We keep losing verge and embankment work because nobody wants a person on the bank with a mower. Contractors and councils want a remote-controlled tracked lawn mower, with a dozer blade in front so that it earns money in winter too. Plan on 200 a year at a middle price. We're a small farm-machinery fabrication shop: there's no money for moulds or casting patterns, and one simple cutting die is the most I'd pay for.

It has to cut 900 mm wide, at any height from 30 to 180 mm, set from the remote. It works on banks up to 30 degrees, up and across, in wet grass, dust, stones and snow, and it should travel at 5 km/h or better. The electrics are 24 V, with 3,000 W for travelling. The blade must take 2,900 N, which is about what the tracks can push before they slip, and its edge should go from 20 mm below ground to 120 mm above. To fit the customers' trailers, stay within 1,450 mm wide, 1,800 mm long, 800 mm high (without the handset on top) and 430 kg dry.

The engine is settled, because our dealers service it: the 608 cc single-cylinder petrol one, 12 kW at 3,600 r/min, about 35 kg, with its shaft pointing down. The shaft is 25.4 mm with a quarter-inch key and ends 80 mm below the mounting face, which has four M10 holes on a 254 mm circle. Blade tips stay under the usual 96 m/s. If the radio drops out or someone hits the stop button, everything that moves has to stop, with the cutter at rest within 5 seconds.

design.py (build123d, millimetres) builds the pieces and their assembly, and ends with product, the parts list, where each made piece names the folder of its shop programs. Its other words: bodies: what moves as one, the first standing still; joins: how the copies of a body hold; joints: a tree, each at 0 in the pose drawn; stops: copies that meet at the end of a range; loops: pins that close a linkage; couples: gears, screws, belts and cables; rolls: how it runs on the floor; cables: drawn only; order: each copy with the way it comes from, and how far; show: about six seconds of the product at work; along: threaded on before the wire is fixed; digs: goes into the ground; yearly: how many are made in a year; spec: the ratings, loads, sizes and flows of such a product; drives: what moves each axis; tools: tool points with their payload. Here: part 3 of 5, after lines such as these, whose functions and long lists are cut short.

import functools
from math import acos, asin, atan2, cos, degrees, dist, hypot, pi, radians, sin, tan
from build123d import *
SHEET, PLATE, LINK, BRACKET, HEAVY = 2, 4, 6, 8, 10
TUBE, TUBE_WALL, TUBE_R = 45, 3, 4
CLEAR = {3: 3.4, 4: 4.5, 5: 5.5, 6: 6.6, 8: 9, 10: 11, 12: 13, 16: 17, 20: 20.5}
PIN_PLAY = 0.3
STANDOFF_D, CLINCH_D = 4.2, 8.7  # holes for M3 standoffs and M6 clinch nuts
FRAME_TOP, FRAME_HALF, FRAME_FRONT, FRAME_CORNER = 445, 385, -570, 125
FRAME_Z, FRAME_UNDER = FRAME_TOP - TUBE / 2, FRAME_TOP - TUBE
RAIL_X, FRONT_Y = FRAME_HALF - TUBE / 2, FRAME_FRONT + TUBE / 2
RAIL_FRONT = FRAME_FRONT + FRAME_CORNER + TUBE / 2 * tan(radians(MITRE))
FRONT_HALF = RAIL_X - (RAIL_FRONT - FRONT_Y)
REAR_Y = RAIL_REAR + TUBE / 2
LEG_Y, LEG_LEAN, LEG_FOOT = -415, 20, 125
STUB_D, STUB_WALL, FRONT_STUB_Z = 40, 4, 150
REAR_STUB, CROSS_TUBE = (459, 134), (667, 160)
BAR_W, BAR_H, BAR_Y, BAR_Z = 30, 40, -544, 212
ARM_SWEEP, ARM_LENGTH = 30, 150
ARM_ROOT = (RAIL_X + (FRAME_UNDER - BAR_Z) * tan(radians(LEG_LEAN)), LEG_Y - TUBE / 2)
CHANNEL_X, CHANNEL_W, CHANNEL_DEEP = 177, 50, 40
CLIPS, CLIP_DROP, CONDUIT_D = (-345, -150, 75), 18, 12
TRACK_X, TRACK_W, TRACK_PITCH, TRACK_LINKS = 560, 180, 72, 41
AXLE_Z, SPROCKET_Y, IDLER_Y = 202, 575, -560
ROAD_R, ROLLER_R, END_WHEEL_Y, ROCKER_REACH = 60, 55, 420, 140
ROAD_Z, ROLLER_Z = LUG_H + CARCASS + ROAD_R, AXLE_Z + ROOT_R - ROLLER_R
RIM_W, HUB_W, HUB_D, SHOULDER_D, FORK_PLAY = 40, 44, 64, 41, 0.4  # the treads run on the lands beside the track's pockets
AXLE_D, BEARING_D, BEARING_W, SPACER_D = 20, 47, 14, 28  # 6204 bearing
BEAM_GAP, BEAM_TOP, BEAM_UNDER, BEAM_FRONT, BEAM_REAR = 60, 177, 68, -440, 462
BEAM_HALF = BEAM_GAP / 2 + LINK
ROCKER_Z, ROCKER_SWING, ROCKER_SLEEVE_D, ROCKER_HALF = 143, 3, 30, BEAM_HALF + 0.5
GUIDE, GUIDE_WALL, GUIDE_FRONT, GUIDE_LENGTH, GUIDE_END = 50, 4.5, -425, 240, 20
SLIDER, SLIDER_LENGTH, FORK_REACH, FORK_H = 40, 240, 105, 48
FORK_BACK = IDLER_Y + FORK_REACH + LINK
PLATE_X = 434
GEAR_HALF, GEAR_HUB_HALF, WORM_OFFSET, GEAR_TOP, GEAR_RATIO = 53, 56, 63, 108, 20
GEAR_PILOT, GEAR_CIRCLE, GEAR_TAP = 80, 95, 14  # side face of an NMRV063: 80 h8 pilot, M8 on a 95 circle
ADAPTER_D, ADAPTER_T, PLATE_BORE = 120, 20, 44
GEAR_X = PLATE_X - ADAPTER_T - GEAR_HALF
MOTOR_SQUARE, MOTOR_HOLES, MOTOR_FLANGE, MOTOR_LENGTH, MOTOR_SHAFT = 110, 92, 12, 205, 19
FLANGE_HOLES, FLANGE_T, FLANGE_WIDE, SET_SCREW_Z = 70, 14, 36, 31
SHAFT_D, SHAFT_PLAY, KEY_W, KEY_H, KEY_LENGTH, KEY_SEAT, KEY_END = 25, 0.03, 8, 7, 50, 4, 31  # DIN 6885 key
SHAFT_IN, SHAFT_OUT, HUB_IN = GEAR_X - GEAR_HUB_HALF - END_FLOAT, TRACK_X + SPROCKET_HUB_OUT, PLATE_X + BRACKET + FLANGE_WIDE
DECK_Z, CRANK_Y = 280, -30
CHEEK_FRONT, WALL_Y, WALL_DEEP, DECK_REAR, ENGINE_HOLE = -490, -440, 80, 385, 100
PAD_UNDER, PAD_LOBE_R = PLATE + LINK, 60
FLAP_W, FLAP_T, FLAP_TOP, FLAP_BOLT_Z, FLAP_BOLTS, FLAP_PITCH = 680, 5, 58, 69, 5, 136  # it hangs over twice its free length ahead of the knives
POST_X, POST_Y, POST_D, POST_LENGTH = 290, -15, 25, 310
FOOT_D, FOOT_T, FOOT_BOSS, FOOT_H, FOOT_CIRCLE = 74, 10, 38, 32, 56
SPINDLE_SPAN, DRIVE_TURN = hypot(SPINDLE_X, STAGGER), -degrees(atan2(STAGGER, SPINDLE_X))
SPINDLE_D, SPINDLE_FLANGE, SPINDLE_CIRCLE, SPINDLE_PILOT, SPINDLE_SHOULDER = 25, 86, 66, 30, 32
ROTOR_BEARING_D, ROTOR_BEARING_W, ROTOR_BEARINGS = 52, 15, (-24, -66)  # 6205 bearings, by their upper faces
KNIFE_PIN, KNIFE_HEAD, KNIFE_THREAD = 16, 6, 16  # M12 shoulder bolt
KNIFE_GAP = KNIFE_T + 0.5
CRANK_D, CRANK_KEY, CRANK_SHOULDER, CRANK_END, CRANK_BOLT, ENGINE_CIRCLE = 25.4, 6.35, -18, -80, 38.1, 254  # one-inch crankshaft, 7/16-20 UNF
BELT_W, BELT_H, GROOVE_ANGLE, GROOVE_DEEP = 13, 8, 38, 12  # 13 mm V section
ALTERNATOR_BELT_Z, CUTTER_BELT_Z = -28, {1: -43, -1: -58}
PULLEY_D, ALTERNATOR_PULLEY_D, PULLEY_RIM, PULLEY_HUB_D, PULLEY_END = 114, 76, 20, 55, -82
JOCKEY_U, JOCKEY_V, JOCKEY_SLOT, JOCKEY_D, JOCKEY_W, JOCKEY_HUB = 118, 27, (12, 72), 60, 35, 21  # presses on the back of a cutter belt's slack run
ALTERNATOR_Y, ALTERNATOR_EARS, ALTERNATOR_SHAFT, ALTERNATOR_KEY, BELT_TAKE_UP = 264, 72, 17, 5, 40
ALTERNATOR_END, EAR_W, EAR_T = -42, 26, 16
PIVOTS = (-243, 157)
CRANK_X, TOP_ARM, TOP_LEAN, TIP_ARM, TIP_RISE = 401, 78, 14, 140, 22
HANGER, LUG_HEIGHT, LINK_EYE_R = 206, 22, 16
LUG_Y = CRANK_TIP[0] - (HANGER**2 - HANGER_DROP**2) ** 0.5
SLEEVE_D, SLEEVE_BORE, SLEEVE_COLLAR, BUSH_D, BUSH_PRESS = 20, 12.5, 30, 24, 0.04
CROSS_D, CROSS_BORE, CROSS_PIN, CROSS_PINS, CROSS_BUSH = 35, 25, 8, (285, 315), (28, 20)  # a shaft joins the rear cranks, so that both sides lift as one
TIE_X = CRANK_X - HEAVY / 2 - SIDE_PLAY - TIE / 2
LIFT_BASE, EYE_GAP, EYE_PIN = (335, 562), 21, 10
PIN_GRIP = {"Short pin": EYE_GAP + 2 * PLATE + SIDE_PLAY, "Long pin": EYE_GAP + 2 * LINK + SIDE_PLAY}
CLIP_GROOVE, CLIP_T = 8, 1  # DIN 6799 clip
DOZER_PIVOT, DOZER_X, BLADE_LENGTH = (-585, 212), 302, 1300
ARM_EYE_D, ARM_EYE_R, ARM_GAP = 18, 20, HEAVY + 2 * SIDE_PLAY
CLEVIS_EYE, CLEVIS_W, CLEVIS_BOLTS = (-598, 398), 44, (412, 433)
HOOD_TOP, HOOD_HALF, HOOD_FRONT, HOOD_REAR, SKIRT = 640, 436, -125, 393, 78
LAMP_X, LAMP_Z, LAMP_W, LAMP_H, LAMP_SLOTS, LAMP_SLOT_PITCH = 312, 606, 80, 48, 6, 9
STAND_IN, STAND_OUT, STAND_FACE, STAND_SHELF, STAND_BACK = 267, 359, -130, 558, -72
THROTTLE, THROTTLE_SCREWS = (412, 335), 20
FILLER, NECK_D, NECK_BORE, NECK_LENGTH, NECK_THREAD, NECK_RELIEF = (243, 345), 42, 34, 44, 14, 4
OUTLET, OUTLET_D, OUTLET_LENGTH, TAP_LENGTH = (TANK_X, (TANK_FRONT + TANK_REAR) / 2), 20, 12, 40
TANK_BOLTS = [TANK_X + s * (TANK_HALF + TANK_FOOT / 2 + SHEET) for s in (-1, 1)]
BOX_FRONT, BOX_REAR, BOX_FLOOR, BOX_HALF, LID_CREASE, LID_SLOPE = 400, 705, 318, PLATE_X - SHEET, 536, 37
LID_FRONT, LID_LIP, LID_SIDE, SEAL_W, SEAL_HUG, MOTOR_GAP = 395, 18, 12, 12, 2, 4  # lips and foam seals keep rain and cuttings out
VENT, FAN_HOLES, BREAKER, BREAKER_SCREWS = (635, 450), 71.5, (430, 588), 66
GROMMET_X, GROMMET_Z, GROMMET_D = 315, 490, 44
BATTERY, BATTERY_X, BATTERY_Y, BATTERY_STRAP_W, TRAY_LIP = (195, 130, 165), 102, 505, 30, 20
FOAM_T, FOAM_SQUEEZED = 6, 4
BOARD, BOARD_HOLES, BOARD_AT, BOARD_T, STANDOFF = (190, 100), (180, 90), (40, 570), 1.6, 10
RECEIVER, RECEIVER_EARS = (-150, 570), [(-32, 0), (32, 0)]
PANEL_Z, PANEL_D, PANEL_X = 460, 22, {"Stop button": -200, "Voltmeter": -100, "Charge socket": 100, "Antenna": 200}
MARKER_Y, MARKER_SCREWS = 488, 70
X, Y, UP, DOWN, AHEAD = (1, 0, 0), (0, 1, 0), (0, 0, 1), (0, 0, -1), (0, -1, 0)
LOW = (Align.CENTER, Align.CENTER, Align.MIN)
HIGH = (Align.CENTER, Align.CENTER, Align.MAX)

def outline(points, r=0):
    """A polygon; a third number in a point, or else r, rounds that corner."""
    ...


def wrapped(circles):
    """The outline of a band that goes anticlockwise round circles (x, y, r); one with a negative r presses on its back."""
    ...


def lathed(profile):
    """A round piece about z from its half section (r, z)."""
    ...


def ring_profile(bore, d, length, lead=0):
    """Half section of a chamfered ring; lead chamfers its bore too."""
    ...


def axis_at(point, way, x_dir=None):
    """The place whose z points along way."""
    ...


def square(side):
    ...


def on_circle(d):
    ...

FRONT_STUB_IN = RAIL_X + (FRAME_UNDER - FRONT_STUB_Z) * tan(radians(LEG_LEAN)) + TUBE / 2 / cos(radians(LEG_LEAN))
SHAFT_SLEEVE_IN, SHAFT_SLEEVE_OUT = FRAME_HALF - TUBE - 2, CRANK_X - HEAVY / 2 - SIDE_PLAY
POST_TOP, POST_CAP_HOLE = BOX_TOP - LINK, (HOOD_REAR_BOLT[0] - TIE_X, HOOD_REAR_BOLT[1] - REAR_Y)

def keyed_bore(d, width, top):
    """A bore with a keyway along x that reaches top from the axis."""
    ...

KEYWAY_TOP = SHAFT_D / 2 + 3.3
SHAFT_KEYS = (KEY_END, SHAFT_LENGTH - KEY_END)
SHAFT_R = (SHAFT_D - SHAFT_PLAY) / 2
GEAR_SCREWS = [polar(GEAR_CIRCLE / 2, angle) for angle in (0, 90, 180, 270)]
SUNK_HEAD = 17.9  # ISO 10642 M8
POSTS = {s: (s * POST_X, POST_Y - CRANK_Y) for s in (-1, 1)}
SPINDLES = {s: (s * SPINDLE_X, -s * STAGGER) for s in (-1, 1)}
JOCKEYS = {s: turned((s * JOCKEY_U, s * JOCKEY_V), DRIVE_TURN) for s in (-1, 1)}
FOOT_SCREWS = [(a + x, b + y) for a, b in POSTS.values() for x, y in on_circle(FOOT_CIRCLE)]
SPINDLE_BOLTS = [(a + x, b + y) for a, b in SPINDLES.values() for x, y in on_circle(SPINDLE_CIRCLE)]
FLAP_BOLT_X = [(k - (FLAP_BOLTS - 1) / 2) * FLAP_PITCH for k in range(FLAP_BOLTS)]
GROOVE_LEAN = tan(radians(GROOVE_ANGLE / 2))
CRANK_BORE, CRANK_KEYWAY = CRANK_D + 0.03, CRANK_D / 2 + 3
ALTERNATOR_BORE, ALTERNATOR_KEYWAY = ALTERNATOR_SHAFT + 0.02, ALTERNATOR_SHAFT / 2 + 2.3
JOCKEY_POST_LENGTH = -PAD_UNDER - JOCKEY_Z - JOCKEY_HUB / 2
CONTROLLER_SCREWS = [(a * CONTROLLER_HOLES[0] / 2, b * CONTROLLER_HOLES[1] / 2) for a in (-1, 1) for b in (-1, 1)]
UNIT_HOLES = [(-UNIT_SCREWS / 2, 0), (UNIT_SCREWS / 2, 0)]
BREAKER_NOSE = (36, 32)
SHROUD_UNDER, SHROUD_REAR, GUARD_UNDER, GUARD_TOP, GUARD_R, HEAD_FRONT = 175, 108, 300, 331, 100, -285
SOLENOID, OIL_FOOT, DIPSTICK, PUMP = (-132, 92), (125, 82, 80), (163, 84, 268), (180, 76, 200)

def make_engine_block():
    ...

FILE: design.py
def make_muffler_cage():
    wire, centre, size = 3, (-141, -193, 90), (108, 200, 130)
    with BuildPart() as cage:
        for z in (-53, -30, -7, 16, 39, 60):
            with BuildSketch(Plane.XY.offset(centre[2] + z - wire / 2)):
                with Locations(centre[:2]):
                    RectangleRounded(size[0], size[1], 14)
                    RectangleRounded(size[0] - 2 * wire, size[1] - 2 * wire, 14 - wire, mode=Mode.SUBTRACT)
            extrude(amount=wire)
        for y in (-72, 0, 72):
            with BuildSketch(Plane.XZ.offset(-centre[1] - y)):
                with Locations(centre[::2]):
                    RectangleRounded(size[0] + 2, size[2] + 2, 6)
                    RectangleRounded(size[0] - 4, size[2] - 4, 3, mode=Mode.SUBTRACT)
            extrude(amount=wire)
        for x in (-12, 12):
            with BuildSketch(Plane.YZ.offset(centre[0] + x)):
                with Locations(centre[1:]):
                    RectangleRounded(size[1] + 2, size[2] + 5, 6)
                    RectangleRounded(size[1] - 4, size[2] - 1, 3, mode=Mode.SUBTRACT)
            extrude(amount=wire)
        with Locations(*[(-173, centre[1] + y, centre[2] + 16) for y in (-40, 40)]):
            Box(21, 10, 2, align=(Align.MAX, Align.CENTER, Align.CENTER))  # tabs to the muffler
        with Locations(axis_at((-70, -255, 130), (-1, 0, 0))):
            Cylinder(19, 24, align=LOW, mode=Mode.SUBTRACT)  # gap for the exhaust
    return cage.part


def make_starter():
    with BuildPart() as starter:
        with Locations((-137, -56, 74)):
            Cylinder(31, SHROUD_UNDER - 74, align=LOW)
        with Locations((-137, -56, SHROUD_UNDER - 14)):
            Cylinder(34, 14, align=LOW)
    return starter.part


def make_solenoid():
    with BuildPart() as solenoid:
        with Locations((*SOLENOID, 185)):
            Cylinder(16, 50, align=LOW)
        with Locations((SOLENOID[0] + 22, SOLENOID[1] - 8, 160)):
            Box(64, 30, 10, align=LOW)
        with Locations((*SOLENOID, 160)):
            Cylinder(8, 25, align=LOW)
        add(make_engine_block(), mode=Mode.SUBTRACT)
    return solenoid.part


def make_terminal_boot():
    with BuildPart() as boot:
        add(Pos(*SOLENOID) * lathed([(0, 235), (12, 235), (12, 270, 7), (0, 270)]))
    return boot.part


OIL_WAY = Vector(DIPSTICK) - Vector(OIL_FOOT)


def make_oil_tube():
    with BuildPart() as tube:
        with Locations(axis_at(DIPSTICK, OIL_WAY)):
            Cylinder(13, OIL_WAY.length + 5, align=HIGH)
        split(bisect_by=Plane.XY.offset(OIL_FOOT[2]))
        with Locations(axis_at(PUMP, X)):
            Cylinder(24, 44, align=(Align.CENTER, Align.CENTER, Align.CENTER))  # fuel pump
    return tube.part


FILTER = (PUMP[0] + 8, PUMP[1], PUMP[2] - 24 - 35)


def make_fuel_filter():
    with BuildPart() as cartridge:
        add(Pos(FILTER) * lathed([(0, -35), (3.5, -35), (3.5, -20), (13, -17), (13, 17), (3.5, 20), (3.5, 35), (0, 35)]))
    return cartridge.part


def make_dipstick():
    with BuildPart() as cap:
        with Locations(axis_at(DIPSTICK, OIL_WAY)):
            Cylinder(21, 16, align=LOW)
            with PolarLocations(22, 12):
                Cylinder(2.5, 16, align=LOW, mode=Mode.SUBTRACT)
    return cap.part


# ---- Bought: alternator, belts and jockey pulleys
def make_alternator():
    with BuildPart() as case:
        with BuildSketch():
            SlotCenterToCenter(2 * ALTERNATOR_EARS, EAR_W)
        extrude(amount=EAR_T)
        add(lathed([(0, 0), (58, 0), (58, 122, 12), (0, 122)]))
        with Locations((0, 0, 26)):
            with PolarLocations(58, 20):
                Box(6, 7, 70, align=LOW, mode=Mode.SUBTRACT)
        with Locations((-20, 0, 122), (20, 0, 122)):
            Cylinder(4, 12, align=LOW)  # terminals
        add(lathed([(0, 0), (12.6, 0), (12.6, 20), (40.5, 20), (40.5, 100.4), (0, 100.4)]), mode=Mode.SUBTRACT)
        with Locations(*[(s * ALTERNATOR_EARS, 0) for s in (-1, 1)]):
            Hole(CLEAR[8] / 2)
    return case.part


def make_alternator_rotor():
    with BuildPart() as rotor:
        add(lathed([(0, ALTERNATOR_END - 11), (8, ALTERNATOR_END - 11), (8, ALTERNATOR_END + 2), (ALTERNATOR_SHAFT / 2, ALTERNATOR_END + 2), (ALTERNATOR_SHAFT / 2, CRANK_SHOULDER), (12.5, CRANK_SHOULDER), (12.5, 20.2), (40, 20.2), (40, 100.2), (0, 100.2)]))
        with Locations((ALTERNATOR_KEYWAY - 0.3 - ALTERNATOR_KEY, 0, CRANK_SHOULDER - 3)):
            Box(ALTERNATOR_KEY, ALTERNATOR_KEY, 16, align=(Align.MIN, Align.CENTER, Align.MAX), mode=Mode.SUBTRACT)
    return rotor.part


def v_belt(circles):
    """A V belt whose back goes round these circles."""
    def ring(inward):
        return wrapped([(x, y, r - inward) for x, y, r in circles])
    narrow = BELT_W / 2 - BELT_H * GROOVE_LEAN
    with BuildPart() as belt:
        extrude(ring(0), amount=BELT_W / 2, both=True)
        loft([(Pos(0, 0, z) * ring(inward)).face() for z, inward in ((-BELT_W / 2, 0.05), (-narrow + 0.02, BELT_H), (narrow - 0.02, BELT_H), (BELT_W / 2, 0.05))], ruled=True, mode=Mode.SUBTRACT)
    return belt.part


def make_belt():
    return v_belt([(0, 0, PULLEY_D / 2), (0, ALTERNATOR_Y - CRANK_Y, ALTERNATOR_PULLEY_D / 2)])


def make_cutter_belt():
    return v_belt([(0, 0, PULLEY_D / 2), (SPINDLE_SPAN, 0, PULLEY_D / 2), (JOCKEY_U, JOCKEY_V, -JOCKEY_D / 2)])


def make_jockey_wheel():
    half = [(14.5, 6), (22, 6), (22, 2), (JOCKEY_D / 2 - 2, 2), (JOCKEY_D / 2 - 2, JOCKEY_W / 2), (JOCKEY_D / 2, JOCKEY_W / 2)]
    with BuildPart() as wheel:
        add(lathed(half + [(r, -z) for r, z in half[::-1]]))
    return wheel.part


def make_jockey_hub():
    with BuildPart() as hub:
        Cylinder(10, JOCKEY_HUB)
        Cylinder(14.4, 12)
        Hole(10.2 / 2)
    return hub.part


# ---- Bought: track drive
GEAR_HOLES = [(s, *point) for s in (-1, 1) for point in GEAR_SCREWS]


def make_gearbox():
    """x is the output axis; the worm stands upright in front of it."""
    with BuildPart() as case:
        with BuildSketch(Plane.YZ):
            add(outline([(-102, -72), (72, -72), (72, 72), (-102, 72)], 8))
        extrude(amount=GEAR_HALF - 4, both=True)
        with Locations((0, -102, 0), (0, 72, 0)):
            with GridLocations(12, 0, 7, 1):
                Box(7, 16, 120, mode=Mode.SUBTRACT)  # cooling fins
        with Locations(Rot(0, 90, 0)):
            Cylinder(58, 2 * GEAR_HALF)
            Cylinder(GEAR_PILOT / 2, 2 * GEAR_HALF + 5)
        with Locations((0, -WORM_OFFSET, 72)):
            Cylinder(36, GEAR_TOP - 72, align=LOW)
        with BuildSketch(Plane.XY.offset(GEAR_TOP)):
            with Locations((0, -WORM_OFFSET)):
                RectangleRounded(MOTOR_SQUARE, MOTOR_SQUARE, 8)
        extrude(amount=-14)
        with Locations(Rot(0, 90, 0)):
            Cylinder(50.5, 30.4, mode=Mode.SUBTRACT)
            Cylinder(20.1, 2 * GEAR_HUB_HALF, mode=Mode.SUBTRACT)
        add(Pos(0, -WORM_OFFSET) * lathed([(0, -55.2), (14.6, -55.2), (14.6, 50), (16.1, 50), (16.1, GEAR_TOP - 4), (40.05, GEAR_TOP - 4), (40.05, GEAR_TOP), (0, GEAR_TOP)]), mode=Mode.SUBTRACT)
        with Locations(*[axis_at((s * GEAR_HALF, y, z), (s, 0, 0)) for s, y, z in GEAR_HOLES]):
            Hole(8 / 2, GEAR_TAP)
        with Locations(*[(x, y - WORM_OFFSET, GEAR_TOP) for x, y in square(MOTOR_HOLES)]):
            Hole(8 / 2, 14)
    return case.part


def make_worm_wheel():
    with BuildPart() as wheel:
        Cylinder(20, 2 * GEAR_HUB_HALF)
        Cylinder(WORM_OFFSET - 14.5, 30)
        extrude(keyed_bore(SHAFT_D, KEY_W, KEYWAY_TOP), amount=GEAR_HUB_HALF, both=True, mode=Mode.SUBTRACT)
    return wheel.part


def make_worm():
    """z = 0 is the gearbox's motor face."""
    with BuildPart() as worm:
        add(lathed([(0, -GEAR_TOP - 55), (14, -GEAR_TOP - 55), (14, 50.2 - GEAR_TOP), (16, 50.2 - GEAR_TOP), (16, -5), (0, -5)]))
        extrude(keyed_bore(MOTOR_SHAFT, 6, 12.3), amount=-42, mode=Mode.SUBTRACT)
    return worm.part


PHASE_GLANDS, HALL_GLAND = [(x, 170) for x in (-18, 0, 18)], (0, 192)


def make_motor():
    with BuildPart() as motor:
        with BuildSketch():
            RectangleRounded(MOTOR_SQUARE, MOTOR_SQUARE, 8)
        extrude(amount=MOTOR_FLANGE)
        with BuildSketch():
            Rectangle(MOTOR_SQUARE, MOTOR_SQUARE)
            with Locations(square(MOTOR_SQUARE)):
                RectangleRounded(38, 38, 9, mode=Mode.SUBTRACT)
            with PolarLocations(MOTOR_SQUARE / 2, 4):
                with GridLocations(0, 54, 1, 2):
                    Rectangle(5, 4, mode=Mode.SUBTRACT)
        extrude(amount=MOTOR_LENGTH)
        add(lathed([(0, MOTOR_LENGTH), (50, MOTOR_LENGTH), (50, MOTOR_LENGTH + 40, 8), (0, MOTOR_LENGTH + 40)]))  # brake and Hall sensors
        Cylinder(40, 3, align=HIGH)
        for glands, r in ((PHASE_GLANDS, 7), ([HALL_GLAND], 6)):
            with Locations(*[axis_at((x, MOTOR_SQUARE / 2, z), Y) for x, z in glands]):
                Cylinder(r, 14, align=LOW)
        add(lathed([(0, -3), (10.1, -3), (10.1, 25), (30.5, 25), (30.5, 180.4), (0, 180.4)]), mode=Mode.SUBTRACT)
        with Locations(square(MOTOR_HOLES)):
            Hole(CLEAR[8] / 2)
    return motor.part


def make_motor_rotor():
    with BuildPart() as rotor:
        add(lathed([(0, -40), (MOTOR_SHAFT / 2 - 0.5, -40), (MOTOR_SHAFT / 2, -39.5), (MOTOR_SHAFT / 2, -5), (10, -5), (10, 25.2), (30, 25.2), (30, 180.2), (0, 180.2)]))
        with Locations((9, 0, -23)):
            Box(6, 6, 28)  # key
    return rotor.part


def make_flange_housing():
    with BuildPart() as housing:
        with BuildSketch():
            RectangleRounded(95, 95, 12)
        extrude(amount=FLANGE_T)
        Cylinder(35, 27, align=LOW)
        Hole(38.2 / 2)
        with Locations((0, 0, 16)):
            Cylinder(22.1, 15.4, mode=Mode.SUBTRACT)
        with Locations(square(FLANGE_HOLES)):
            Hole(12 / 2)
    return housing.part


def make_flange_insert():
    with BuildPart() as insert:
        add(lathed([(SHAFT_R, 2), (19, 2), (19, 8.5), (22, 8.5), (22, 23.5), (19, 23.5), (19, FLANGE_WIDE), (SHAFT_R, FLANGE_WIDE)]))
        with Locations(axis_at((19, 0, SET_SCREW_Z), X)):
            Hole(6 / 2, 10)
    return insert.part


def make_shaft_key():
    with BuildPart() as key:
        with BuildSketch(Plane.YZ):
            SlotOverall(KEY_LENGTH, KEY_W, rotation=90)
        extrude(amount=KEY_H)
    return key.part


def make_square_key(size, length):
    with BuildPart() as key:
        Box(size, size, length, align=(Align.MIN, Align.CENTER, Align.MAX))
    return key.part


def make_bearing_inner(bore, _, w):
    with BuildPart() as ring:
        Cylinder((bore + 8.6) / 2, w, align=LOW)
        Hole(bore / 2)
    return ring.part


def make_bearing_outer(bore, d, w):
    with BuildPart() as ring:
        Cylinder(d / 2, w, align=LOW)
        chamfer(ring.edges().filter_by(GeomType.CIRCLE), 0.3)
        Hole((bore + 9.2) / 2)
    return ring.part


WHEEL_BEARING, ROTOR_BEARING = (AXLE_D, BEARING_D, BEARING_W), (SPINDLE_D, ROTOR_BEARING_D, ROTOR_BEARING_W)


# ---- Bought: lift parts
NUT_R, NUT_LENGTH, TUBE_START = 12, 8, 56
LIFT_TUBE, DOZER_TUBE = 28, 34  # a lift crank swings up beside its actuator's tube
DOZER_MOTOR = (44, 68, 35.5)  # diameter, length and distance from the screw
LIFT_MOTOR = (50, 85, 40)
CASE_WALL, CASE_UNDER = 1, 20


def make_actuator(span, tube, motor):
    """Case of a linear actuator: the origin is on its rear eye, the rod runs out along x, the motor lies on top."""
    shut, _, full = span
    motor_d, motor_length, motor_z = motor
    top = motor_z + motor_d / 2 + CASE_WALL
    with BuildPart() as case:
        with BuildSketch(Plane.XZ):
            add(outline([(-10, -10, 9), (18, -10), (18, 10), (-10, 10, 9)]))
            Circle((EYE_PIN + PIN_PLAY) / 2, mode=Mode.SUBTRACT)
        extrude(amount=EYE_GAP / 2 - 0.5, both=True)
        with BuildSketch(Plane.YZ.offset(17)):
            with Locations((0, (top - CASE_UNDER) / 2)):
                RectangleRounded(motor_d + 2 * CASE_WALL, top + CASE_UNDER, CASE_UNDER)
        extrude(amount=35)  # spur gears
        with BuildSketch(Plane.YZ.offset(52)):
            RectangleRounded(tube, 34, 11)
        extrude(amount=shut - 52 - 30)
        with Locations(axis_at((52, 0, motor_z), (1, 0, 0))):
            Cylinder(motor_d / 2, motor_length, align=LOW)
        with Locations(axis_at((TUBE_START, 0, 0), (1, 0, 0))):
            Cylinder(NUT_R + 0.1, full - shut + NUT_LENGTH, align=LOW, mode=Mode.SUBTRACT)
            Cylinder(10.05, shut, align=LOW, mode=Mode.SUBTRACT)
    return case.part


def make_actuator_rod(span):
    """The origin is on its eye."""
    with BuildPart() as rod:
        with Locations(axis_at((TUBE_START - span[0], 0, 0), (1, 0, 0))):
            Cylinder(10, span[0] - TUBE_START + 11, align=LOW)
            Cylinder(NUT_R, NUT_LENGTH, align=LOW)
        with Locations(Rot(90, 0, 0)):
            Hole((EYE_PIN + PIN_PLAY) / 2)
    return rod.part


def make_plain_bush(bore, d, length):
    with BuildPart() as bush:
        Cylinder((d + BUSH_PRESS) / 2, length)
        Hole(bore / 2)
    return bush.part


def make_spring_pin():
    """As fitted, with its slit closed."""
    with BuildPart() as pin:
        add(lathed(ring_profile(5, CROSS_PIN + BUSH_PRESS, CROSS_D)))
    return pin.part


# ---- Bought: electrics and fittings; z = 0 is the face that is screwed down
def tapped_box(size, r, holes, d, deep=10):
    with BuildPart() as unit:
        with BuildSketch():
            RectangleRounded(size[0], size[1], r)
        extrude(amount=size[2])
        with Locations(*[axis_at((x, y, 0), (0, 0, -1)) for x, y in holes]):
            Hole(d / 2, deep)
    return unit.part


POLE = (75, 42)


def make_battery():
    with BuildPart() as battery:
        Box(*BATTERY, align=LOW)
        chamfer(battery.edges().filter_by(Plane.XY), 3)
        with Locations(*[(s * POLE[0], POLE[1], BATTERY[2]) for s in (-1, 1)]):
            Cylinder(8, 10, align=LOW)
    return battery.part


def make_battery_foam():
    with BuildPart() as foam:
        Box(2 * BATTERY_X + BATTERY[0] - 10, BATTERY_STRAP_W, FOAM_T, align=HIGH)
    return foam.part


def make_lid_seal():
    with BuildPart() as foam:
        Box(2 * (BOX_HALF - SHEET), SEAL_W, FOAM_T, align=LOW)
    return foam.part


def make_motor_seal():
    """Foam strip, stuck round the floor's hole from below, that hugs the motor's flange."""
    opening = MOTOR_SQUARE - 2 * SEAL_HUG
    with BuildPart() as foam:
        with BuildSketch():
            RectangleRounded(opening + 2 * SEAL_W, opening + 2 * SEAL_W, 6 + SEAL_W)
            RectangleRounded(opening, opening, 6, mode=Mode.SUBTRACT)
        extrude(amount=-FOAM_T)
    return foam.part


POST_PITCH = 24


def make_controller():
    with BuildPart() as controller:
        add(tapped_box((180, 100, 55), 4, CONTROLLER_SCREWS, 5))
        with Locations((0, 22, 55)):
            with GridLocations(0, 10, 1, 5):
                Box(180, 5, 16, mode=Mode.SUBTRACT)  # fins
        with Locations((0, -28, 55)):
            with GridLocations(POST_PITCH, 0, 7, 1):
                Cylinder(8, 8, align=LOW)  # terminals and plugs
    return controller.part


def make_contactor():
    with BuildPart() as contactor:
        add(tapped_box((60, 50, 12), 4, UNIT_HOLES, 5))
        with Locations((0, 0, 12)):
            Cylinder(24, 52, align=LOW)
        with Locations((-13, 0, 64), (13, 0, 64)):
            Cylinder(5, 12, align=LOW)
    return contactor.part


def make_fuse_block(posts):
    with BuildPart() as box:
        add(tapped_box((POST_PITCH * posts + 6, 50, 32), 5, UNIT_HOLES, 5))
        with Locations((0, 0, 32)):
            with GridLocations(POST_PITCH, 0, posts, 1):
                Cylinder(5, 10, align=LOW)
    return box.part


def make_receiver():
    with BuildPart() as receiver:
        with BuildSketch():
            SlotCenterToCenter(dist(*RECEIVER_EARS), 12)
        extrude(amount=SHEET)
        with BuildSketch():
            RectangleRounded(54, 40, 3)
        extrude(amount=18)
        with Locations((0, -12, 18)):
            Box(46, 8, 8, align=LOW)  # channel plugs
        with Locations(RECEIVER_EARS):
            Hole(CLEAR[3] / 2)
    return receiver.part

def make_fan():
    with BuildPart() as fan:
        add(tapped_box((80, 80, 25), 4, square(FAN_HOLES), 4, 25))
        with BuildSketch():
            Circle(38)
            Circle(16, mode=Mode.SUBTRACT)
            with PolarLocations(27, 7):
                Rectangle(30, 7, rotation=20, mode=Mode.SUBTRACT)
        extrude(amount=25, mode=Mode.SUBTRACT)
    return fan.part


def make_breaker():
    with BuildPart() as breaker:
        add(tapped_box((BREAKER_NOSE[0], 82, 50), 2, [(0, s * BREAKER_SCREWS / 2) for s in (-1, 1)], 4))
        Box(*BREAKER_NOSE, 22, align=HIGH)
    return breaker.part


def make_breaker_lever():
    with BuildPart() as lever:
        with Locations((0, 0, -22)):
            Box(BREAKER_NOSE[0] - 6, 12, 12, align=HIGH)
    return lever.part


def panel_barrel():
    """Body of a fitting for a 22 mm panel hole; z = 0 is the panel's outer face."""
    with BuildPart() as barrel:
        Cylinder(PANEL_D / 2, 16, align=HIGH)
        Cylinder(PANEL_D / 2 - 2, 40, align=HIGH)
        Cylinder(15, 4, align=LOW)
    return barrel.part


def make_stop_button():
    with BuildPart() as button:
        add(panel_barrel())
        add(lathed([(0, 4), (10, 4), (10, 18), (20, 18), (20, 32, 8), (0, 32)]))
    return button.part


def make_voltmeter():
    with BuildPart() as meter:
        add(panel_barrel())
        Box(32, 32, 9, align=LOW)
    return meter.part


def make_charge_socket():
    with BuildPart() as socket:
        add(panel_barrel())
        Cylinder(12, 14, align=LOW)
        with Locations((0, 0, 14)):
            with PolarLocations(5, 3):
                Hole(1.3, 9)
    return socket.part


def make_antenna():
    with BuildPart() as antenna:
        add(panel_barrel())
        Cylinder(7, 24, align=LOW)
        with Locations(axis_at((0, 0, 17), (0, 1, 0))):
            Cone(5, 3.5, 95, align=LOW)
    return antenna.part


def make_panel_nut():
    with BuildPart() as nut:
        with BuildSketch():
            RegularPolygon(13.5, 6, major_radius=False)
            Circle(PANEL_D / 2, mode=Mode.SUBTRACT)
        extrude(amount=6)
    return nut.part


def make_grommet():
    r = GROMMET_D / 2
    with BuildPart() as grommet:
        add(lathed([(r - 3, -2), (r + 2, -2), (r + 2, 0), (r, 0), (r, SHEET), (r + 1, SHEET), (r, SHEET + 2), (r - 3, SHEET + 2)]))
    return grommet.part


def make_conduit_clip():
    """A P-clip; its loop lies along y, CLIP_DROP below the screw."""
    r = CONDUIT_D / 2 + 1
    with BuildPart() as clip:
        with BuildSketch(Plane.XZ):
            add(outline([(-6, 0), (CLIP_DROP, 0), (CLIP_DROP, 2), (-6, 2)]))
            with Locations((CLIP_DROP, r + 0.5)):
                Circle(r)
                Circle(CONDUIT_D / 2, mode=Mode.SUBTRACT)
        extrude(amount=6, both=True)
        Hole(CLEAR[3] / 2)
    return clip.part


LAMP_DEEP = STAND_BACK - HOOD_FRONT - 4


def make_work_lamp():
    with BuildPart() as lamp:
        add(tapped_box((LAMP_W, LAMP_H, LAMP_DEEP), 4, [(-25, 0), (25, 0)], 5))
        with Locations((0, 0, LAMP_DEEP)):
            with GridLocations(9, LAMP_SLOT_PITCH, 8, 5):
                Hole(3, 2)  # reflector cups
    return lamp.part


def make_marker_lamp():
    with BuildPart() as lamp:
        with BuildSketch():
            SlotOverall(94, 26)
        extrude(amount=18)
        fillet(lamp.edges().group_by(Axis.Z)[-1], 8)
        with Locations(*[axis_at((s * MARKER_SCREWS / 2, 0, 0), (0, 0, -1)) for s in (-1, 1)]):
            Hole(4 / 2, 10)
    return lamp.part


def make_throttle():
    with BuildPart() as throttle:
        add(tapped_box((26, 34, 14), 8, [(0, s * THROTTLE_SCREWS / 2) for s in (-1, 1)], 5))
        add(lathed([(0, 14), (11, 14), (11, 24), (18, 24), (18, 38, 4), (6, 38), (6, 43), (0, 43)]))
        with BuildSketch(Plane.XY.offset(27)):
            add(wrapped([(0, 0, 7), (-52, 4, 10)]))
        extrude(amount=9)
        with Locations(axis_at((10, 6, 31), (1, 0, 0))):
            Cylinder(5, 18, align=LOW)
    return throttle.part


def make_fuel_tap():
    """z = 0 is its seat on the tank's outlet; the hose goes on at +z."""
    with BuildPart() as tap:
        add(lathed([(2.25, -10), (5, -10), (5, 0), (8, 0), (8, 24), (3.5, 24), (3.5, TAP_LENGTH - 12), (6.5, TAP_LENGTH - 12), (6.5, TAP_LENGTH - 4), (5, TAP_LENGTH - 4), (5, TAP_LENGTH), (2.25, TAP_LENGTH)]))
        add(hexagon(10, 8) - Cylinder(2.25, 20, mode=Mode.PRIVATE))
        with Locations(axis_at((0, 6, 16), Y, X)):
            Cylinder(6, 8, align=LOW)
            Box(24, 4, 18, align=LOW)  # handle
    return tap.part


def make_fuel_cap():
    """z = 0 is the top of the neck."""
    with BuildPart() as cap:
        add(lathed([(NECK_D / 2, -12), (27, -12), (29, -8), (29, 2), (24, 8), (11, 10), (11, 14), (0, 14), (0, 0), (NECK_D / 2, 0)]))
    return cap.part


KEY_HEAD = [(-4, 14), (4, 14), (4, 22), (12, 26, 3), (10, 50, 6), (-10, 50, 6), (-12, 26, 3), (-4, 22)]


def make_cap_key():
    with BuildPart() as key:
        with BuildSketch(Plane.XZ):
            add(outline(KEY_HEAD))
            with Locations((0, 43)):
                Circle(3, mode=Mode.SUBTRACT)
        extrude(amount=2.5, both=True)
    return key.part


def make_spare_key():
    """Hangs beside the cap, on a ring through the other key."""
    ring = Pos(0, 0, 40.8) * Rot(0, -20, 0) * Pos(-10, 0, 0)
    hanging = ring * Pos(-10, 0, 0) * Rot(0, 42, 0) * Pos(0, 0, -45)
    with BuildPart() as key:
        with Locations(ring):
            Torus(10, 0.7)
        with BuildSketch(hanging * Plane.YZ.location):
            add(outline(KEY_HEAD))
        extrude(amount=2.5, both=True)
        with Locations(hanging * Pos(0, 0, 14)):
            Box(2, 7, 20, align=HIGH)
    return key.part


TRANSMITTER_H = 102


def transmitter_top():
    """The panel's plate, with a catch over each front corner of the case."""
    with BuildPart() as top:
        with BuildSketch(Plane.XY.offset(TRANSMITTER_H)):
            RectangleRounded(176, 96, 14)
        extrude(amount=-3)
        with Locations((0, -50, TRANSMITTER_H)):
            with GridLocations(146, 0, 2, 1):
                Box(20, 12, 7, align=HIGH)
    return top.part


def make_transmitter():
    """The case, with a saddle-shaped guard that is also its two handles."""
    with BuildPart() as guard:
        with BuildSketch(Plane.XY.offset(80)):
            RectangleRounded(240, 118, 42)
            RectangleRounded(220, 100, 34, mode=Mode.SUBTRACT)
        extrude(amount=90)
        with BuildSketch(Plane.XZ):
            add(outline([(-125, 135), (-88, 127, 40), (-55, 104, 12), (-62, 88), (62, 88), (55, 104, 12), (88, 127, 40), (125, 135), (125, 147), (85, 139, 50), (42, 113, 50), (-42, 113, 50), (-85, 139, 50), (-125, 147)]))
        extrude(amount=70, both=True, mode=Mode.INTERSECT)
    with BuildPart() as case:
        with BuildSketch():
            RectangleRounded(172, 96, 14)
        with BuildSketch(Plane.XY.offset(TRANSMITTER_H)):
            RectangleRounded(188, 110, 18)
        loft()
        add(guard.part)
        add(transmitter_top(), mode=Mode.SUBTRACT)
    return case.part


def make_transmitter_panel():
    with BuildPart() as panel:
        add(transmitter_top())
        with Locations((0, 0, TRANSMITTER_H)):
            with GridLocations(156, 78, 2, 2):
                Cylinder(3, 2, align=LOW)  # screws
        with Locations((0, -14, TRANSMITTER_H)):
            Box(54, 34, 2, align=LOW)  # display
            with GridLocations(124, 0, 2, 1):
                Cone(17, 6, 16, align=LOW)  # sticks
                Cylinder(5, 32, align=LOW)
        with Locations((0, 28, TRANSMITTER_H)):
            with GridLocations(44, 0, 4, 1):
                Cylinder(5, 6, align=LOW)  # toggles
                Cylinder(2, 22, align=LOW)
            with GridLocations(44, 0, 3, 1):
                Cylinder(7, 15, align=LOW)  # knobs
    return panel.part


# ---- Bought: fasteners
HEX = {4: (7, 2.8, 3.2), 5: (8, 3.5, 4.7), 6: (10, 4, 5.2), 8: (13, 5.3, 6.8), 10: (16, 6.4, 8.4), 11.11: (15.9, 7, 0), 12: (18, 7.5, 10.8), 16: (24, 10, 14.8), 20: (30, 12.5, 18)}  # across flats, head, nut
WASHER = {6: (6.4, 12, 1.6), 8: (8.4, 16, 1.6), 10: (10.5, 20, 2), 12: (13, 24, 2.5)}
LARGE_WASHER, THICK_WASHER = {10: (10.5, 30, 2.5), 12: (13, 37, 3)}, {6: (6.4, 17, 3)}


def hexagon(d, height):
    flats = HEX[d][0]
    with BuildPart() as head:
        with BuildSketch():
            RegularPolygon(flats / 2, 6, major_radius=False)
        extrude(amount=height)
        add(lathed([(0, 0), (flats * 0.6, 0), (flats * 0.6, height - flats * 0.06), (flats / 2 - 0.05, height), (0, height)]), mode=Mode.INTERSECT)
    return head.part


def make_bolt(d, length):
    with BuildPart() as bolt:
        add(hexagon(d, HEX[d][1]))
        add(lathed([(0, 0), (0, -length), (d / 2 - 0.6, -length), (d / 2, 0.6 - length), (d / 2, 0)]))
    return bolt.part


def make_knife_bolt():
    with BuildPart() as bolt:
        add(hexagon(KNIFE_PIN, KNIFE_HEAD))
        end = -KNIFE_GAP - KNIFE_THREAD
        add(lathed([(0, 0), (0, end), (12 / 2 - 0.6, end), (12 / 2, end + 0.6), (12 / 2, -KNIFE_GAP), (KNIFE_PIN / 2, -KNIFE_GAP), (KNIFE_PIN / 2, 0)]))
    return bolt.part


def make_sunk_screw(length):
    """M8; the origin is on top of its head."""
    with BuildPart() as screw:
        add(lathed([(0, 0), (0, -length), (8 / 2, -length), (8 / 2, (8 - SUNK_HEAD) / 2), (SUNK_HEAD / 2, 0)]))
        with BuildSketch():
            RegularPolygon(5 / 2, 6, major_radius=False)
        extrude(amount=-3.5, mode=Mode.SUBTRACT)
    return screw.part


def make_clevis_pin(grip):
    r, groove = EYE_PIN / 2, grip + CLIP_T + 0.05
    with BuildPart() as pin:
        add(lathed([(0, 3), (7, 3), (8, 2), (8, 0), (r, 0), (r, -grip), (CLIP_GROOVE / 2, -grip), (CLIP_GROOVE / 2, -groove), (r, -groove), (r, -groove - 2.5), (r - 1, -groove - 3.5), (0, -groove - 3.5)]))
    return pin.part


def make_pin_clip():
    with BuildPart() as clip:
        with BuildSketch():
            Circle(CLIP_GROOVE)
            Circle(CLIP_GROOVE / 2, mode=Mode.SUBTRACT)
            Rectangle(CLIP_GROOVE, 7, align=(Align.MIN, Align.CENTER), mode=Mode.SUBTRACT)
        extrude(amount=CLIP_T)
    return clip.part


def make_socket_screw(d, length):
    with BuildPart() as screw:
        Cylinder({5: 8.5, 6: 10, 8: 13}[d] / 2, d, align=LOW)
        Cylinder(d / 2, length, align=HIGH)
        with BuildSketch(Plane.XY.offset(d)):
            RegularPolygon({5: 4, 6: 5, 8: 6}[d] / 2, 6, major_radius=False)
        extrude(amount=-0.55 * d, mode=Mode.SUBTRACT)
    return screw.part


def make_set_screw(d, length):
    with BuildPart() as screw:
        Cylinder(d / 2, length, align=HIGH)
    return screw.part


def make_pan_screw(d, length):
    head, high = {3: (5.6, 2.4), 4: (8, 3.1), 5: (9.5, 3.7)}[d]
    with BuildPart() as screw:
        add(lathed([(0, -length), (d / 2, -length), (d / 2, 0), (head / 2, 0), (head / 2, high, high / 2), (0, high)]))
    return screw.part


def make_lock_nut(d):
    with BuildPart() as nut:
        add(hexagon(d, HEX[d][2]))
        Cylinder(HEX[d][0] * 0.45, HEX[d][2] + 0.3 * d, align=LOW)
        Hole(d / 2)
    return nut.part


def make_thin_nut(d):
    with BuildPart() as nut:
        add(hexagon(d, d / 2))
        Hole(d / 2)
    return nut.part


def make_washer(d, series=WASHER):
    with BuildPart() as washer:
        Cylinder(series[d][1] / 2, series[d][2], align=LOW)
        Hole(series[d][0] / 2)
    return washer.part


def make_clinch_nut():
    with BuildPart() as nut:
        Cylinder(11 / 2, 4, align=LOW)
        Cylinder(CLINCH_D / 2, 0.9, align=HIGH)
        Hole(6 / 2)
    return nut.part


def make_standoff():
    with BuildPart() as standoff:
        Cylinder(STANDOFF_D / 2, STANDOFF, align=LOW)
        Hole(3 / 2)
    return standoff.part


# ---- Where each copy stands, what it moves with and how it is fitted, in the order of assembly
places, bodies, joins, order = {}, {"frame": []}, [], []
bench = [order]
SIDES = {-1: "right", 1: "left"}


def stand(piece, body, *spots):
    """Names the next copies of a piece."""
    known = places.setdefault(piece, [])
    names = [f"{piece}-{len(known) + k + 1}" for k in range(len(spots))]
    known += spots
    bodies.setdefault(body, []).extend(names)
    return names


def step(names, way=None, travel=60, **words):
    bench[-1].append({"put": list(names), **({"from": list(way), "travel": travel} if way else {}), **words})


def fit(piece, body, spots, way=None, travel=60, join="weld", to=(), **words):
    """Fits copies in one step, and joins each to the copies named in to."""
    names = stand(piece, body, *(spots if isinstance(spots, list) else [spots]))
    step(names, way, travel, **words)
    joins.extend([name, other, join] for name in names for other in to)
    return names if isinstance(spots, list) else names[0]


def begin(group):
    bench[-1].append({"group": group, "steps": []})
    bench.append(bench[-1][-1]["steps"])


def bring(way, travel, **words):
    bench.pop()
    step(["@" + bench[-1][-1]["group"]], way, travel, **words)


def out(spot):
    return tuple(round(v, 4) for v in Plane(spot).z_dir)


def screw(piece, body, spots, washer=None, grip=None, travel=None):
    """Screws whose heads bear at spots, on washers of that size if one is given; with a grip, each has a lock nut."""
    size, length = piece.split()[-1].split("x")
    for way in dict.fromkeys(map(out, spots)):
        alike = [spot for spot in spots if out(spot) == way]
        if washer:
            fit(f"Washer M{washer}", body, alike, way, 10)
        names = fit(piece, body, [spot * Pos(0, 0, WASHER[washer][2] if washer else 0) for spot in alike], way, travel or float(length) + 2)
        if grip:
            fit(f"Lock nut {size}", body, [spot * Pos(0, 0, -grip) * Rot(180, 0, 0) for spot in alike], [-v for v in way], max(float(length) - grip - (WASHER[washer][2] if washer else 0), 0) + 1)
    return names


def pin(piece, body, point, way, mouth):
    """A clevis pin whose head bears at point, and its clip, which is pushed on toward mouth."""
    spot = axis_at(point, way, mouth)
    shank = fit(piece, body, spot, way, PIN_GRIP[piece] + 8)
    fit("Pin clip", body, spot * Pos(0, 0, -PIN_GRIP[piece] - CLIP_T), [-v for v in mouth], 20, "snap", [shank])


def across(x, y, z, angle=0):
    """For a plate that is drawn in (y, z)."""
    return axis_at((x, y, z), X, Y) * Rot(0, 0, angle)


def lying(point, way, wide):
    """For a tube: its x runs along way and its y along wide."""
    return axis_at(point, Vector(way).cross(Vector(wide)), way)


def aimed(x, start, end, at):
    """For an actuator that reaches from start to end, given as (y, z), with its motor on top."""
    return lying((x, *at), (0, end[0] - start[0], end[1] - start[1]), X)


# The welded frame
front_tube = fit("Front tube", "frame", Pos(0, FRONT_Y, FRAME_Z))
rails, legs, arms, plates, beams, guides, guide_plates = {}, {}, {}, {}, {}, {}, {}
for s in SIDES:
    corner = fit("Corner tube", "frame", Pos(s * (RAIL_X + FRONT_HALF) / 2, (RAIL_FRONT + FRONT_Y) / 2, FRAME_Z) * Rot(0, 0, 45 * s), UP, to=[front_tube])
    rails[s] = fit("Side rail", "frame", lying((s * RAIL_X, 0, FRAME_Z), Y, (-s, 0, 0)), UP, to=[corner])
rear_tube = fit("Rear tube", "frame", Pos(0, REAR_Y, FRAME_Z), Y, to=rails.values())
for s in SIDES:
    side, lean, sweep = (s, 0, 0), radians(LEG_LEAN), radians(ARM_SWEEP)
    fit("Crank sleeve", "frame", axis_at((s * FRAME_HALF, PIVOTS[0], FRAME_Z), side), side, to=[rails[s]])
    sleeve = fit("Shaft sleeve", "frame", axis_at((s * SHAFT_SLEEVE_IN, PIVOTS[1], FRAME_Z), side), side, to=[rails[s]])
    fit("Shaft bush", "frame", axis_at((s * (SHAFT_SLEEVE_OUT - CROSS_BUSH[1] / 2), PIVOTS[1], FRAME_Z), side), side, 25, "press", [sleeve])
    guide_plates[s] = fit("Guide plate", "frame", Pos(s * POST_X, POST_Y, FRAME_TOP - BRACKET / 2) * Rot(0, 90 - 90 * s, 0), UP, to=[rails[s]])
    upright = fit("Actuator post", "frame", lying((s * TIE_X, REAR_Y, FRAME_TOP), UP, X), UP, to=[rear_tube])
    fit("Post ear", "frame", [across(s * TIE_X + k * (EYE_GAP + LINK) / 2, *LIFT_BASE) for k in (-1, 1)], AHEAD, to=[upright])
    fit("Post cap", "frame", Pos(s * TIE_X, REAR_Y, POST_TOP + LINK / 2) * Rot(0, 90 - 90 * s, 0), UP, to=[upright])
    legs[s] = fit("Leg", "frame", lying((s * RAIL_X, LEG_Y, FRAME_UNDER), (s * sin(lean), 0, -cos(lean)), (s * cos(lean), 0, sin(lean))), DOWN, to=[rails[s]])
    reach = (-s * sin(sweep), -cos(sweep), 0)
    arm = lying((s * ARM_ROOT[0], ARM_ROOT[1], BAR_Z), reach, (-s * cos(sweep), sin(sweep), 0))
    arms[s] = fit("Bumper arm", "frame", arm, AHEAD, to=[legs[s]])
    fit("Arm plug", "frame", arm * axis_at((ARM_LENGTH, 0, 0), X, Y), reach, to=[arms[s]])
    plates[s] = fit("Drive plate", "frame", across(s * (PLATE_X + BRACKET / 2), SPROCKET_Y, AXLE_Z), side, to=[rear_tube])
    stubs = [fit("Front stub", "frame", lying((s * FRONT_STUB_IN, LEG_Y, FRONT_STUB_Z), side, UP), side, to=[legs[s]]),
             fit("Rear stub", "frame", lying((s * (PLATE_X + BRACKET), *REAR_STUB), side, UP), side, to=[plates[s]])]
    beams[s] = fit("Beam side", "frame", across(s * (TRACK_X - BEAM_HALF + LINK / 2), 0, 0), side, to=stubs)
    beam_top = fit("Beam top", "frame", Pos(s * TRACK_X, BEAM_FRONT, BEAM_TOP - PLATE), side, to=[beams[s]])
    fit("Beam side", "frame", across(s * (TRACK_X + BEAM_HALF - LINK / 2), 0, 0), side, to=[beam_top])
    guides[s] = fit("Guide tube", "frame", lying((s * TRACK_X, GUIDE_FRONT, AXLE_Z), Y, X), UP, to=[beam_top])
    fit("Guide end", "frame", axis_at((s * TRACK_X, GUIDE_FRONT + GUIDE_LENGTH, AXLE_Z), Y, X), UP, to=[guides[s]])
fit("Cross tube", "frame", Pos(0, *CROSS_TUBE), Y, to=plates.values())
low_bar = fit("Low bar", "frame", Pos(0, BAR_Y, BAR_Z), DOWN, to=arms.values())
fit("Bar sleeve", "frame", [Pos(s * CHANNEL_X, BAR_Y, BAR_Z) for s in SIDES], UP, to=[low_bar])
fit("Large sleeve", "frame", [Pos(s * CHANNEL_X, BAR_Y, FRAME_Z) for s in SIDES], UP, to=[front_tube])
fit("Small sleeve", "frame", [axis_at((0, FRONT_Y, z), Y) for z in CLEVIS_BOLTS], AHEAD, to=[front_tube])
fit("Small sleeve", "frame", [Pos(x, REAR_Y, FRAME_Z) for x in TANK_BOLTS], UP, to=[rear_tube])
fit("Dozer lug", "frame", [across(s * DOZER_X + k * (ARM_GAP + LINK) / 2, *DOZER_PIVOT) for s in SIDES for k in (-1, 1)], AHEAD, to=[low_bar])
clips = [axis_at((FRAME_HALF - TUBE, y, FRAME_Z), (-1, 0, 0), DOWN) for y in CLIPS]
fit("Conduit clip", "frame", clips, (-1, 0, 0), 20)
screw("Pan screw M3x8", "frame", [clip * Pos(0, 0, 2) for clip in clips], travel=150)


def wheel(piece, name, s, y, z, carrier, way, spacer="Side spacer", half=BEAM_GAP / 2, axle="Axle bolt M20x100", play=FORK_PLAY):
    """A wheel with its two bearings and the spacer between them, on an axle bolt."""
    at, outward, inward = axis_at((s * TRACK_X, y, z), (s, 0, 0)), (s, 0, 0), (-s, 0, 0)
    begin(name)
    rim = fit(piece, name, at)
    for seat, way_in in ((-HUB_W / 2, inward), (HUB_W / 2 - BEARING_W, outward)):
        outer = stand("Bearing outer ring", name, at * Pos(0, 0, seat))
        step(outer + stand("Bearing inner ring", carrier, at * Pos(0, 0, seat)), way_in, 30)
        joins.append([outer[0], rim, "press"])
        if way_in == inward:
            fit("Inner spacer", carrier, at * Pos(0, 0, BEARING_W - HUB_W / 2), outward, 40)
    bring(way, 220)
    spacers = fit(spacer, carrier, [at * Pos(0, 0, play / 2 - half), at * Pos(0, 0, HUB_W / 2)], way, 90)
    screw(axle, carrier, [at * Pos(0, 0, half + LINK)], grip=2 * (half + LINK))
    wheels[name] = (rim, s, (s * TRACK_X, y, z), carrier, spacers[0])


# Running gear and track drives
wheels, sprockets, motors, gearing = {}, {}, {}, {}
for s, hand in SIDES.items():
    side, inward, rocker, drive = (s, 0, 0), (-s, 0, 0), f"{hand} rocker", f"{hand} track"
    wheel("Road wheel", f"{hand} front wheel", s, -END_WHEEL_Y, ROAD_Z, "frame", DOWN)
    wheel("Road wheel", f"{hand} rear wheel", s, END_WHEEL_Y, ROAD_Z, "frame", DOWN)
    pivot = axis_at((s * TRACK_X, 0, ROCKER_Z), side)
    fit("Rocker sleeve", rocker, pivot * Pos(0, 0, -ROCKER_HALF), side, 80)
    for k in (-1, 1):
        fit("Rocker plate", rocker, across(s * TRACK_X + k * (ROCKER_HALF + LINK / 2), 0, ROCKER_Z), (k, 0, 0), 30)
    screw("Axle bolt M20x110", rocker, [pivot * Pos(0, 0, ROCKER_HALF + LINK)], grip=2 * (ROCKER_HALF + LINK))
    for name, y in (("second", -ROCKER_REACH), ("third", ROCKER_REACH)):
        wheel("Road wheel", f"{hand} {name} wheel", s, y, ROAD_Z, rocker, DOWN, "Rocker spacer", ROCKER_HALF, "Axle bolt M20x110", 0)
    begin(f"{hand} tensioner")  # a setting, held between the track's pull and the locked screw, so drawn as part of the frame
    slider = fit("Slider", "frame", lying((s * TRACK_X, FORK_BACK, AXLE_Z), Y, X))
    fit("Slider plug", "frame", axis_at((s * TRACK_X, FORK_BACK + SLIDER_LENGTH - LINK, AXLE_Z), Y, X), Y, 20, to=[slider])
    fork_back = fit("Fork back", "frame", axis_at((s * TRACK_X, FORK_BACK, AXLE_Z), AHEAD, X), AHEAD, to=[slider])
    fit("Fork arm", "frame", [across(s * TRACK_X + k * (BEAM_GAP + LINK) / 2, IDLER_Y, AXLE_Z) for k in (-1, 1)], AHEAD, to=[fork_back])
    bring(AHEAD, 280)
    wheel("Idler", f"{hand} idler", s, IDLER_Y, AXLE_Z, "frame", AHEAD)
    begin(f"{hand} tension screw")
    fit("Bolt M16x70", "frame", axis_at((s * TRACK_X, FORK_BACK + SLIDER_LENGTH + 70, AXLE_Z), Y, X))
    fit("Thin nut M16", "frame", axis_at((s * TRACK_X, GUIDE_FRONT + GUIDE_LENGTH + GUIDE_END, AXLE_Z), Y, X), AHEAD, 50)
    bring(Y, 45)
    wheel("Top roller", f"{hand} roller", s, 0, ROLLER_Z, "frame", UP)

    def on_shaft(x):
        return axis_at((s * x, SPROCKET_Y, AXLE_Z), side, UP)

    motor_face = Pos(s * GEAR_X, SPROCKET_Y - WORM_OFFSET, AXLE_Z + GEAR_TOP)
    begin(f"{hand} gearbox")
    gearing[s] = stand("Worm", f"{hand} motor", motor_face) + stand("Worm wheel", drive, on_shaft(GEAR_X))
    step(stand("Gearbox", "frame", Pos(s * GEAR_X, SPROCKET_Y, AXLE_Z)) + gearing[s])
    fit("Gearbox adapter", "frame", on_shaft(PLATE_X - ADAPTER_T), side, 20)
    screw("Sunk screw M8x30", "frame", [on_shaft(PLATE_X) * Pos(a, b) for a, b in GEAR_SCREWS])
    bring(inward, 120)
    insert = stand("Flange bearing insert", drive, on_shaft(PLATE_X + BRACKET))
    step(stand("Flange bearing", "frame", on_shaft(PLATE_X + BRACKET)) + insert, side, 30)
    screw("Bolt M10x40", "frame", [on_shaft(PLATE_X + BRACKET + FLANGE_T) * Pos(a, b) for a, b in square(FLANGE_HOLES)])
    begin(f"{hand} shaft")
    fit("Drive shaft", drive, on_shaft(SHAFT_IN))
    fit("Shaft key", drive, on_shaft(SHAFT_IN) * Pos(SHAFT_D / 2 - KEY_SEAT, 0, SHAFT_KEYS[0]), UP, 20)
    bring(inward, 280)
    fit("Set screw M6x8", drive, on_shaft(PLATE_X + BRACKET + SET_SCREW_Z) * axis_at((SHAFT_R + 8, 0, 0), X), UP, 12)
    fit("Shaft key", drive, on_shaft(SHAFT_IN) * Pos(SHAFT_D / 2 - KEY_SEAT, 0, SHAFT_KEYS[1]), UP, 20)
    begin(f"{hand} sprocket")
    hub = fit("Sprocket hub", drive, on_shaft(HUB_IN))
    sprockets[s] = fit("Sprocket", drive, across(s * TRACK_X, SPROCKET_Y, AXLE_Z), side, 40, to=[hub])
    bring(side, 150)
    for end in (on_shaft(SHAFT_OUT), on_shaft(SHAFT_IN) * Rot(180, 0, 0)):
        fit("End washer", drive, end, out(end), 20)
        screw("Patch bolt M10x25", drive, [end * Pos(0, 0, LINK)])

# The deck is built on a bench and raised into the frame, which hangs on a hoist
deck_top, crank_axis, alternator_axis = Pos(0, 0, DECK_Z), Pos(0, CRANK_Y, DECK_Z), Pos(0, ALTERNATOR_Y, DECK_Z)
ENGINE = ["Engine block", "Engine shroud", "Fan guard", "Rocker cover", "Air cleaner", "Carburettor", "Choke servo", "Muffler", "Muffler cage", "Starter", "Solenoid", "Terminal boot", "Oil tube", "Fuel filter", "Dipstick"]
OVER = Rot(180, 0, 0)


def on_deck(points, z=0):
    return [crank_axis * Pos(x, y, z) for x, y in points]


def under_deck(points, z):
    return [spot * OVER for spot in on_deck(points, z)]


begin("deck")
deck = fit("Deck", "deck", deck_top)
fit("Engine pad", "deck", crank_axis * Pos(0, 0, -PAD_UNDER), DOWN, 140, to=[deck])
cheeks = [fit(f"{hand.title()} cheek", "deck", deck_top, DOWN, 140, to=[deck]) for hand in SIDES.values()]
wall = axis_at((0, WALL_Y, DECK_Z), AHEAD, X)
fit("Front wall", "deck", wall, DOWN, 140, to=[deck, *cheeks])
fit("Rear wall", "deck", axis_at((0, DECK_REAR, DECK_Z), Y, (-1, 0, 0)), Y, to=[deck])
fit("Deck lug", "deck", [across(s * CRANK_X, y + LUG_Y, DECK_Z + LUG_HEIGHT) for s in SIDES for y in PIVOTS], UP, to=[deck])
fit("Flap", "deck", wall * Pos(0, 0, PLATE), AHEAD)
fit("Flap strip", "deck", wall * Pos(0, 0, PLATE + FLAP_T), AHEAD)
screw("Bolt M6x20", "deck", [wall * Pos(x, -FLAP_BOLT_Z, 2 * PLATE + FLAP_T) for x in FLAP_BOLT_X], grip=2 * PLATE + FLAP_T)
fit("Post foot", "deck", on_deck(POSTS.values()), UP)
screw("Socket screw M6x20", "deck", on_deck(FOOT_SCREWS, FOOT_T))
fit("Guide post", "deck", on_deck(POSTS.values()), UP)
screw("Bolt M10x30", "deck", under_deck(POSTS.values(), -PAD_UNDER))
fit("Spindle", "deck", on_deck(SPINDLES.values()), DOWN, 130)
screw("Patch bolt M8x20", "deck", on_deck(SPINDLE_BOLTS))
fit("Jockey post", "deck", on_deck(JOCKEYS.values(), -PAD_UNDER - JOCKEY_POST_LENGTH), DOWN, 130)  # set in their slots and clamped, so drawn as part of the deck
screw("Bolt M10x25", "deck", on_deck(JOCKEYS.values()), washer=10)
step([name for piece in ENGINE for name in stand(piece, "deck", crank_axis)] + stand("Crankshaft", "cutter", crank_axis), UP, 120)
screw("Bolt M10x30", "deck", under_deck(on_circle(ENGINE_CIRCLE), -PAD_UNDER))
step(stand("Alternator", "deck", alternator_axis) + stand("Alternator rotor", "alternator", alternator_axis), UP, 80)  # set in its slots and clamped, so drawn as part of the deck
fit("Nut plate", "deck", alternator_axis * Pos(0, 0, -PLATE - BRACKET), DOWN, 120)
screw("Bolt M8x30", "deck", [alternator_axis * Pos(s * ALTERNATOR_EARS, 0, EAR_T) for s in SIDES], washer=8, travel=130)
fit("Crank key", "cutter", crank_axis * Pos(CRANK_KEYWAY - 0.2 - CRANK_KEY, 0, CRANK_SHOULDER - 3), X, 20)
fit("Engine pulley", "cutter", crank_axis, DOWN, 120)
fit("End washer", "cutter", crank_axis * Pos(0, 0, PULLEY_END) * OVER, DOWN, 20)
fit("Crank bolt", "cutter", crank_axis * Pos(0, 0, PULLEY_END - LINK) * OVER, DOWN, 50)
fit("Alternator key", "alternator", alternator_axis * Pos(ALTERNATOR_KEYWAY - 0.3 - ALTERNATOR_KEY, 0, CRANK_SHOULDER - 3), X, 20)
fit("Alternator pulley", "alternator", alternator_axis, DOWN, 120)
fit("Thin nut M16", "alternator", alternator_axis * Pos(0, 0, ALTERNATOR_END) * OVER, DOWN, 20)
fit("Belt", "deck", crank_axis * Pos(0, 0, ALTERNATOR_BELT_Z), in_place="wound")  # endless, laid on with the alternator slid forward
rotor_axes, hubs, jockeys, cutter_belts, knives = {}, {}, {}, {}, {}
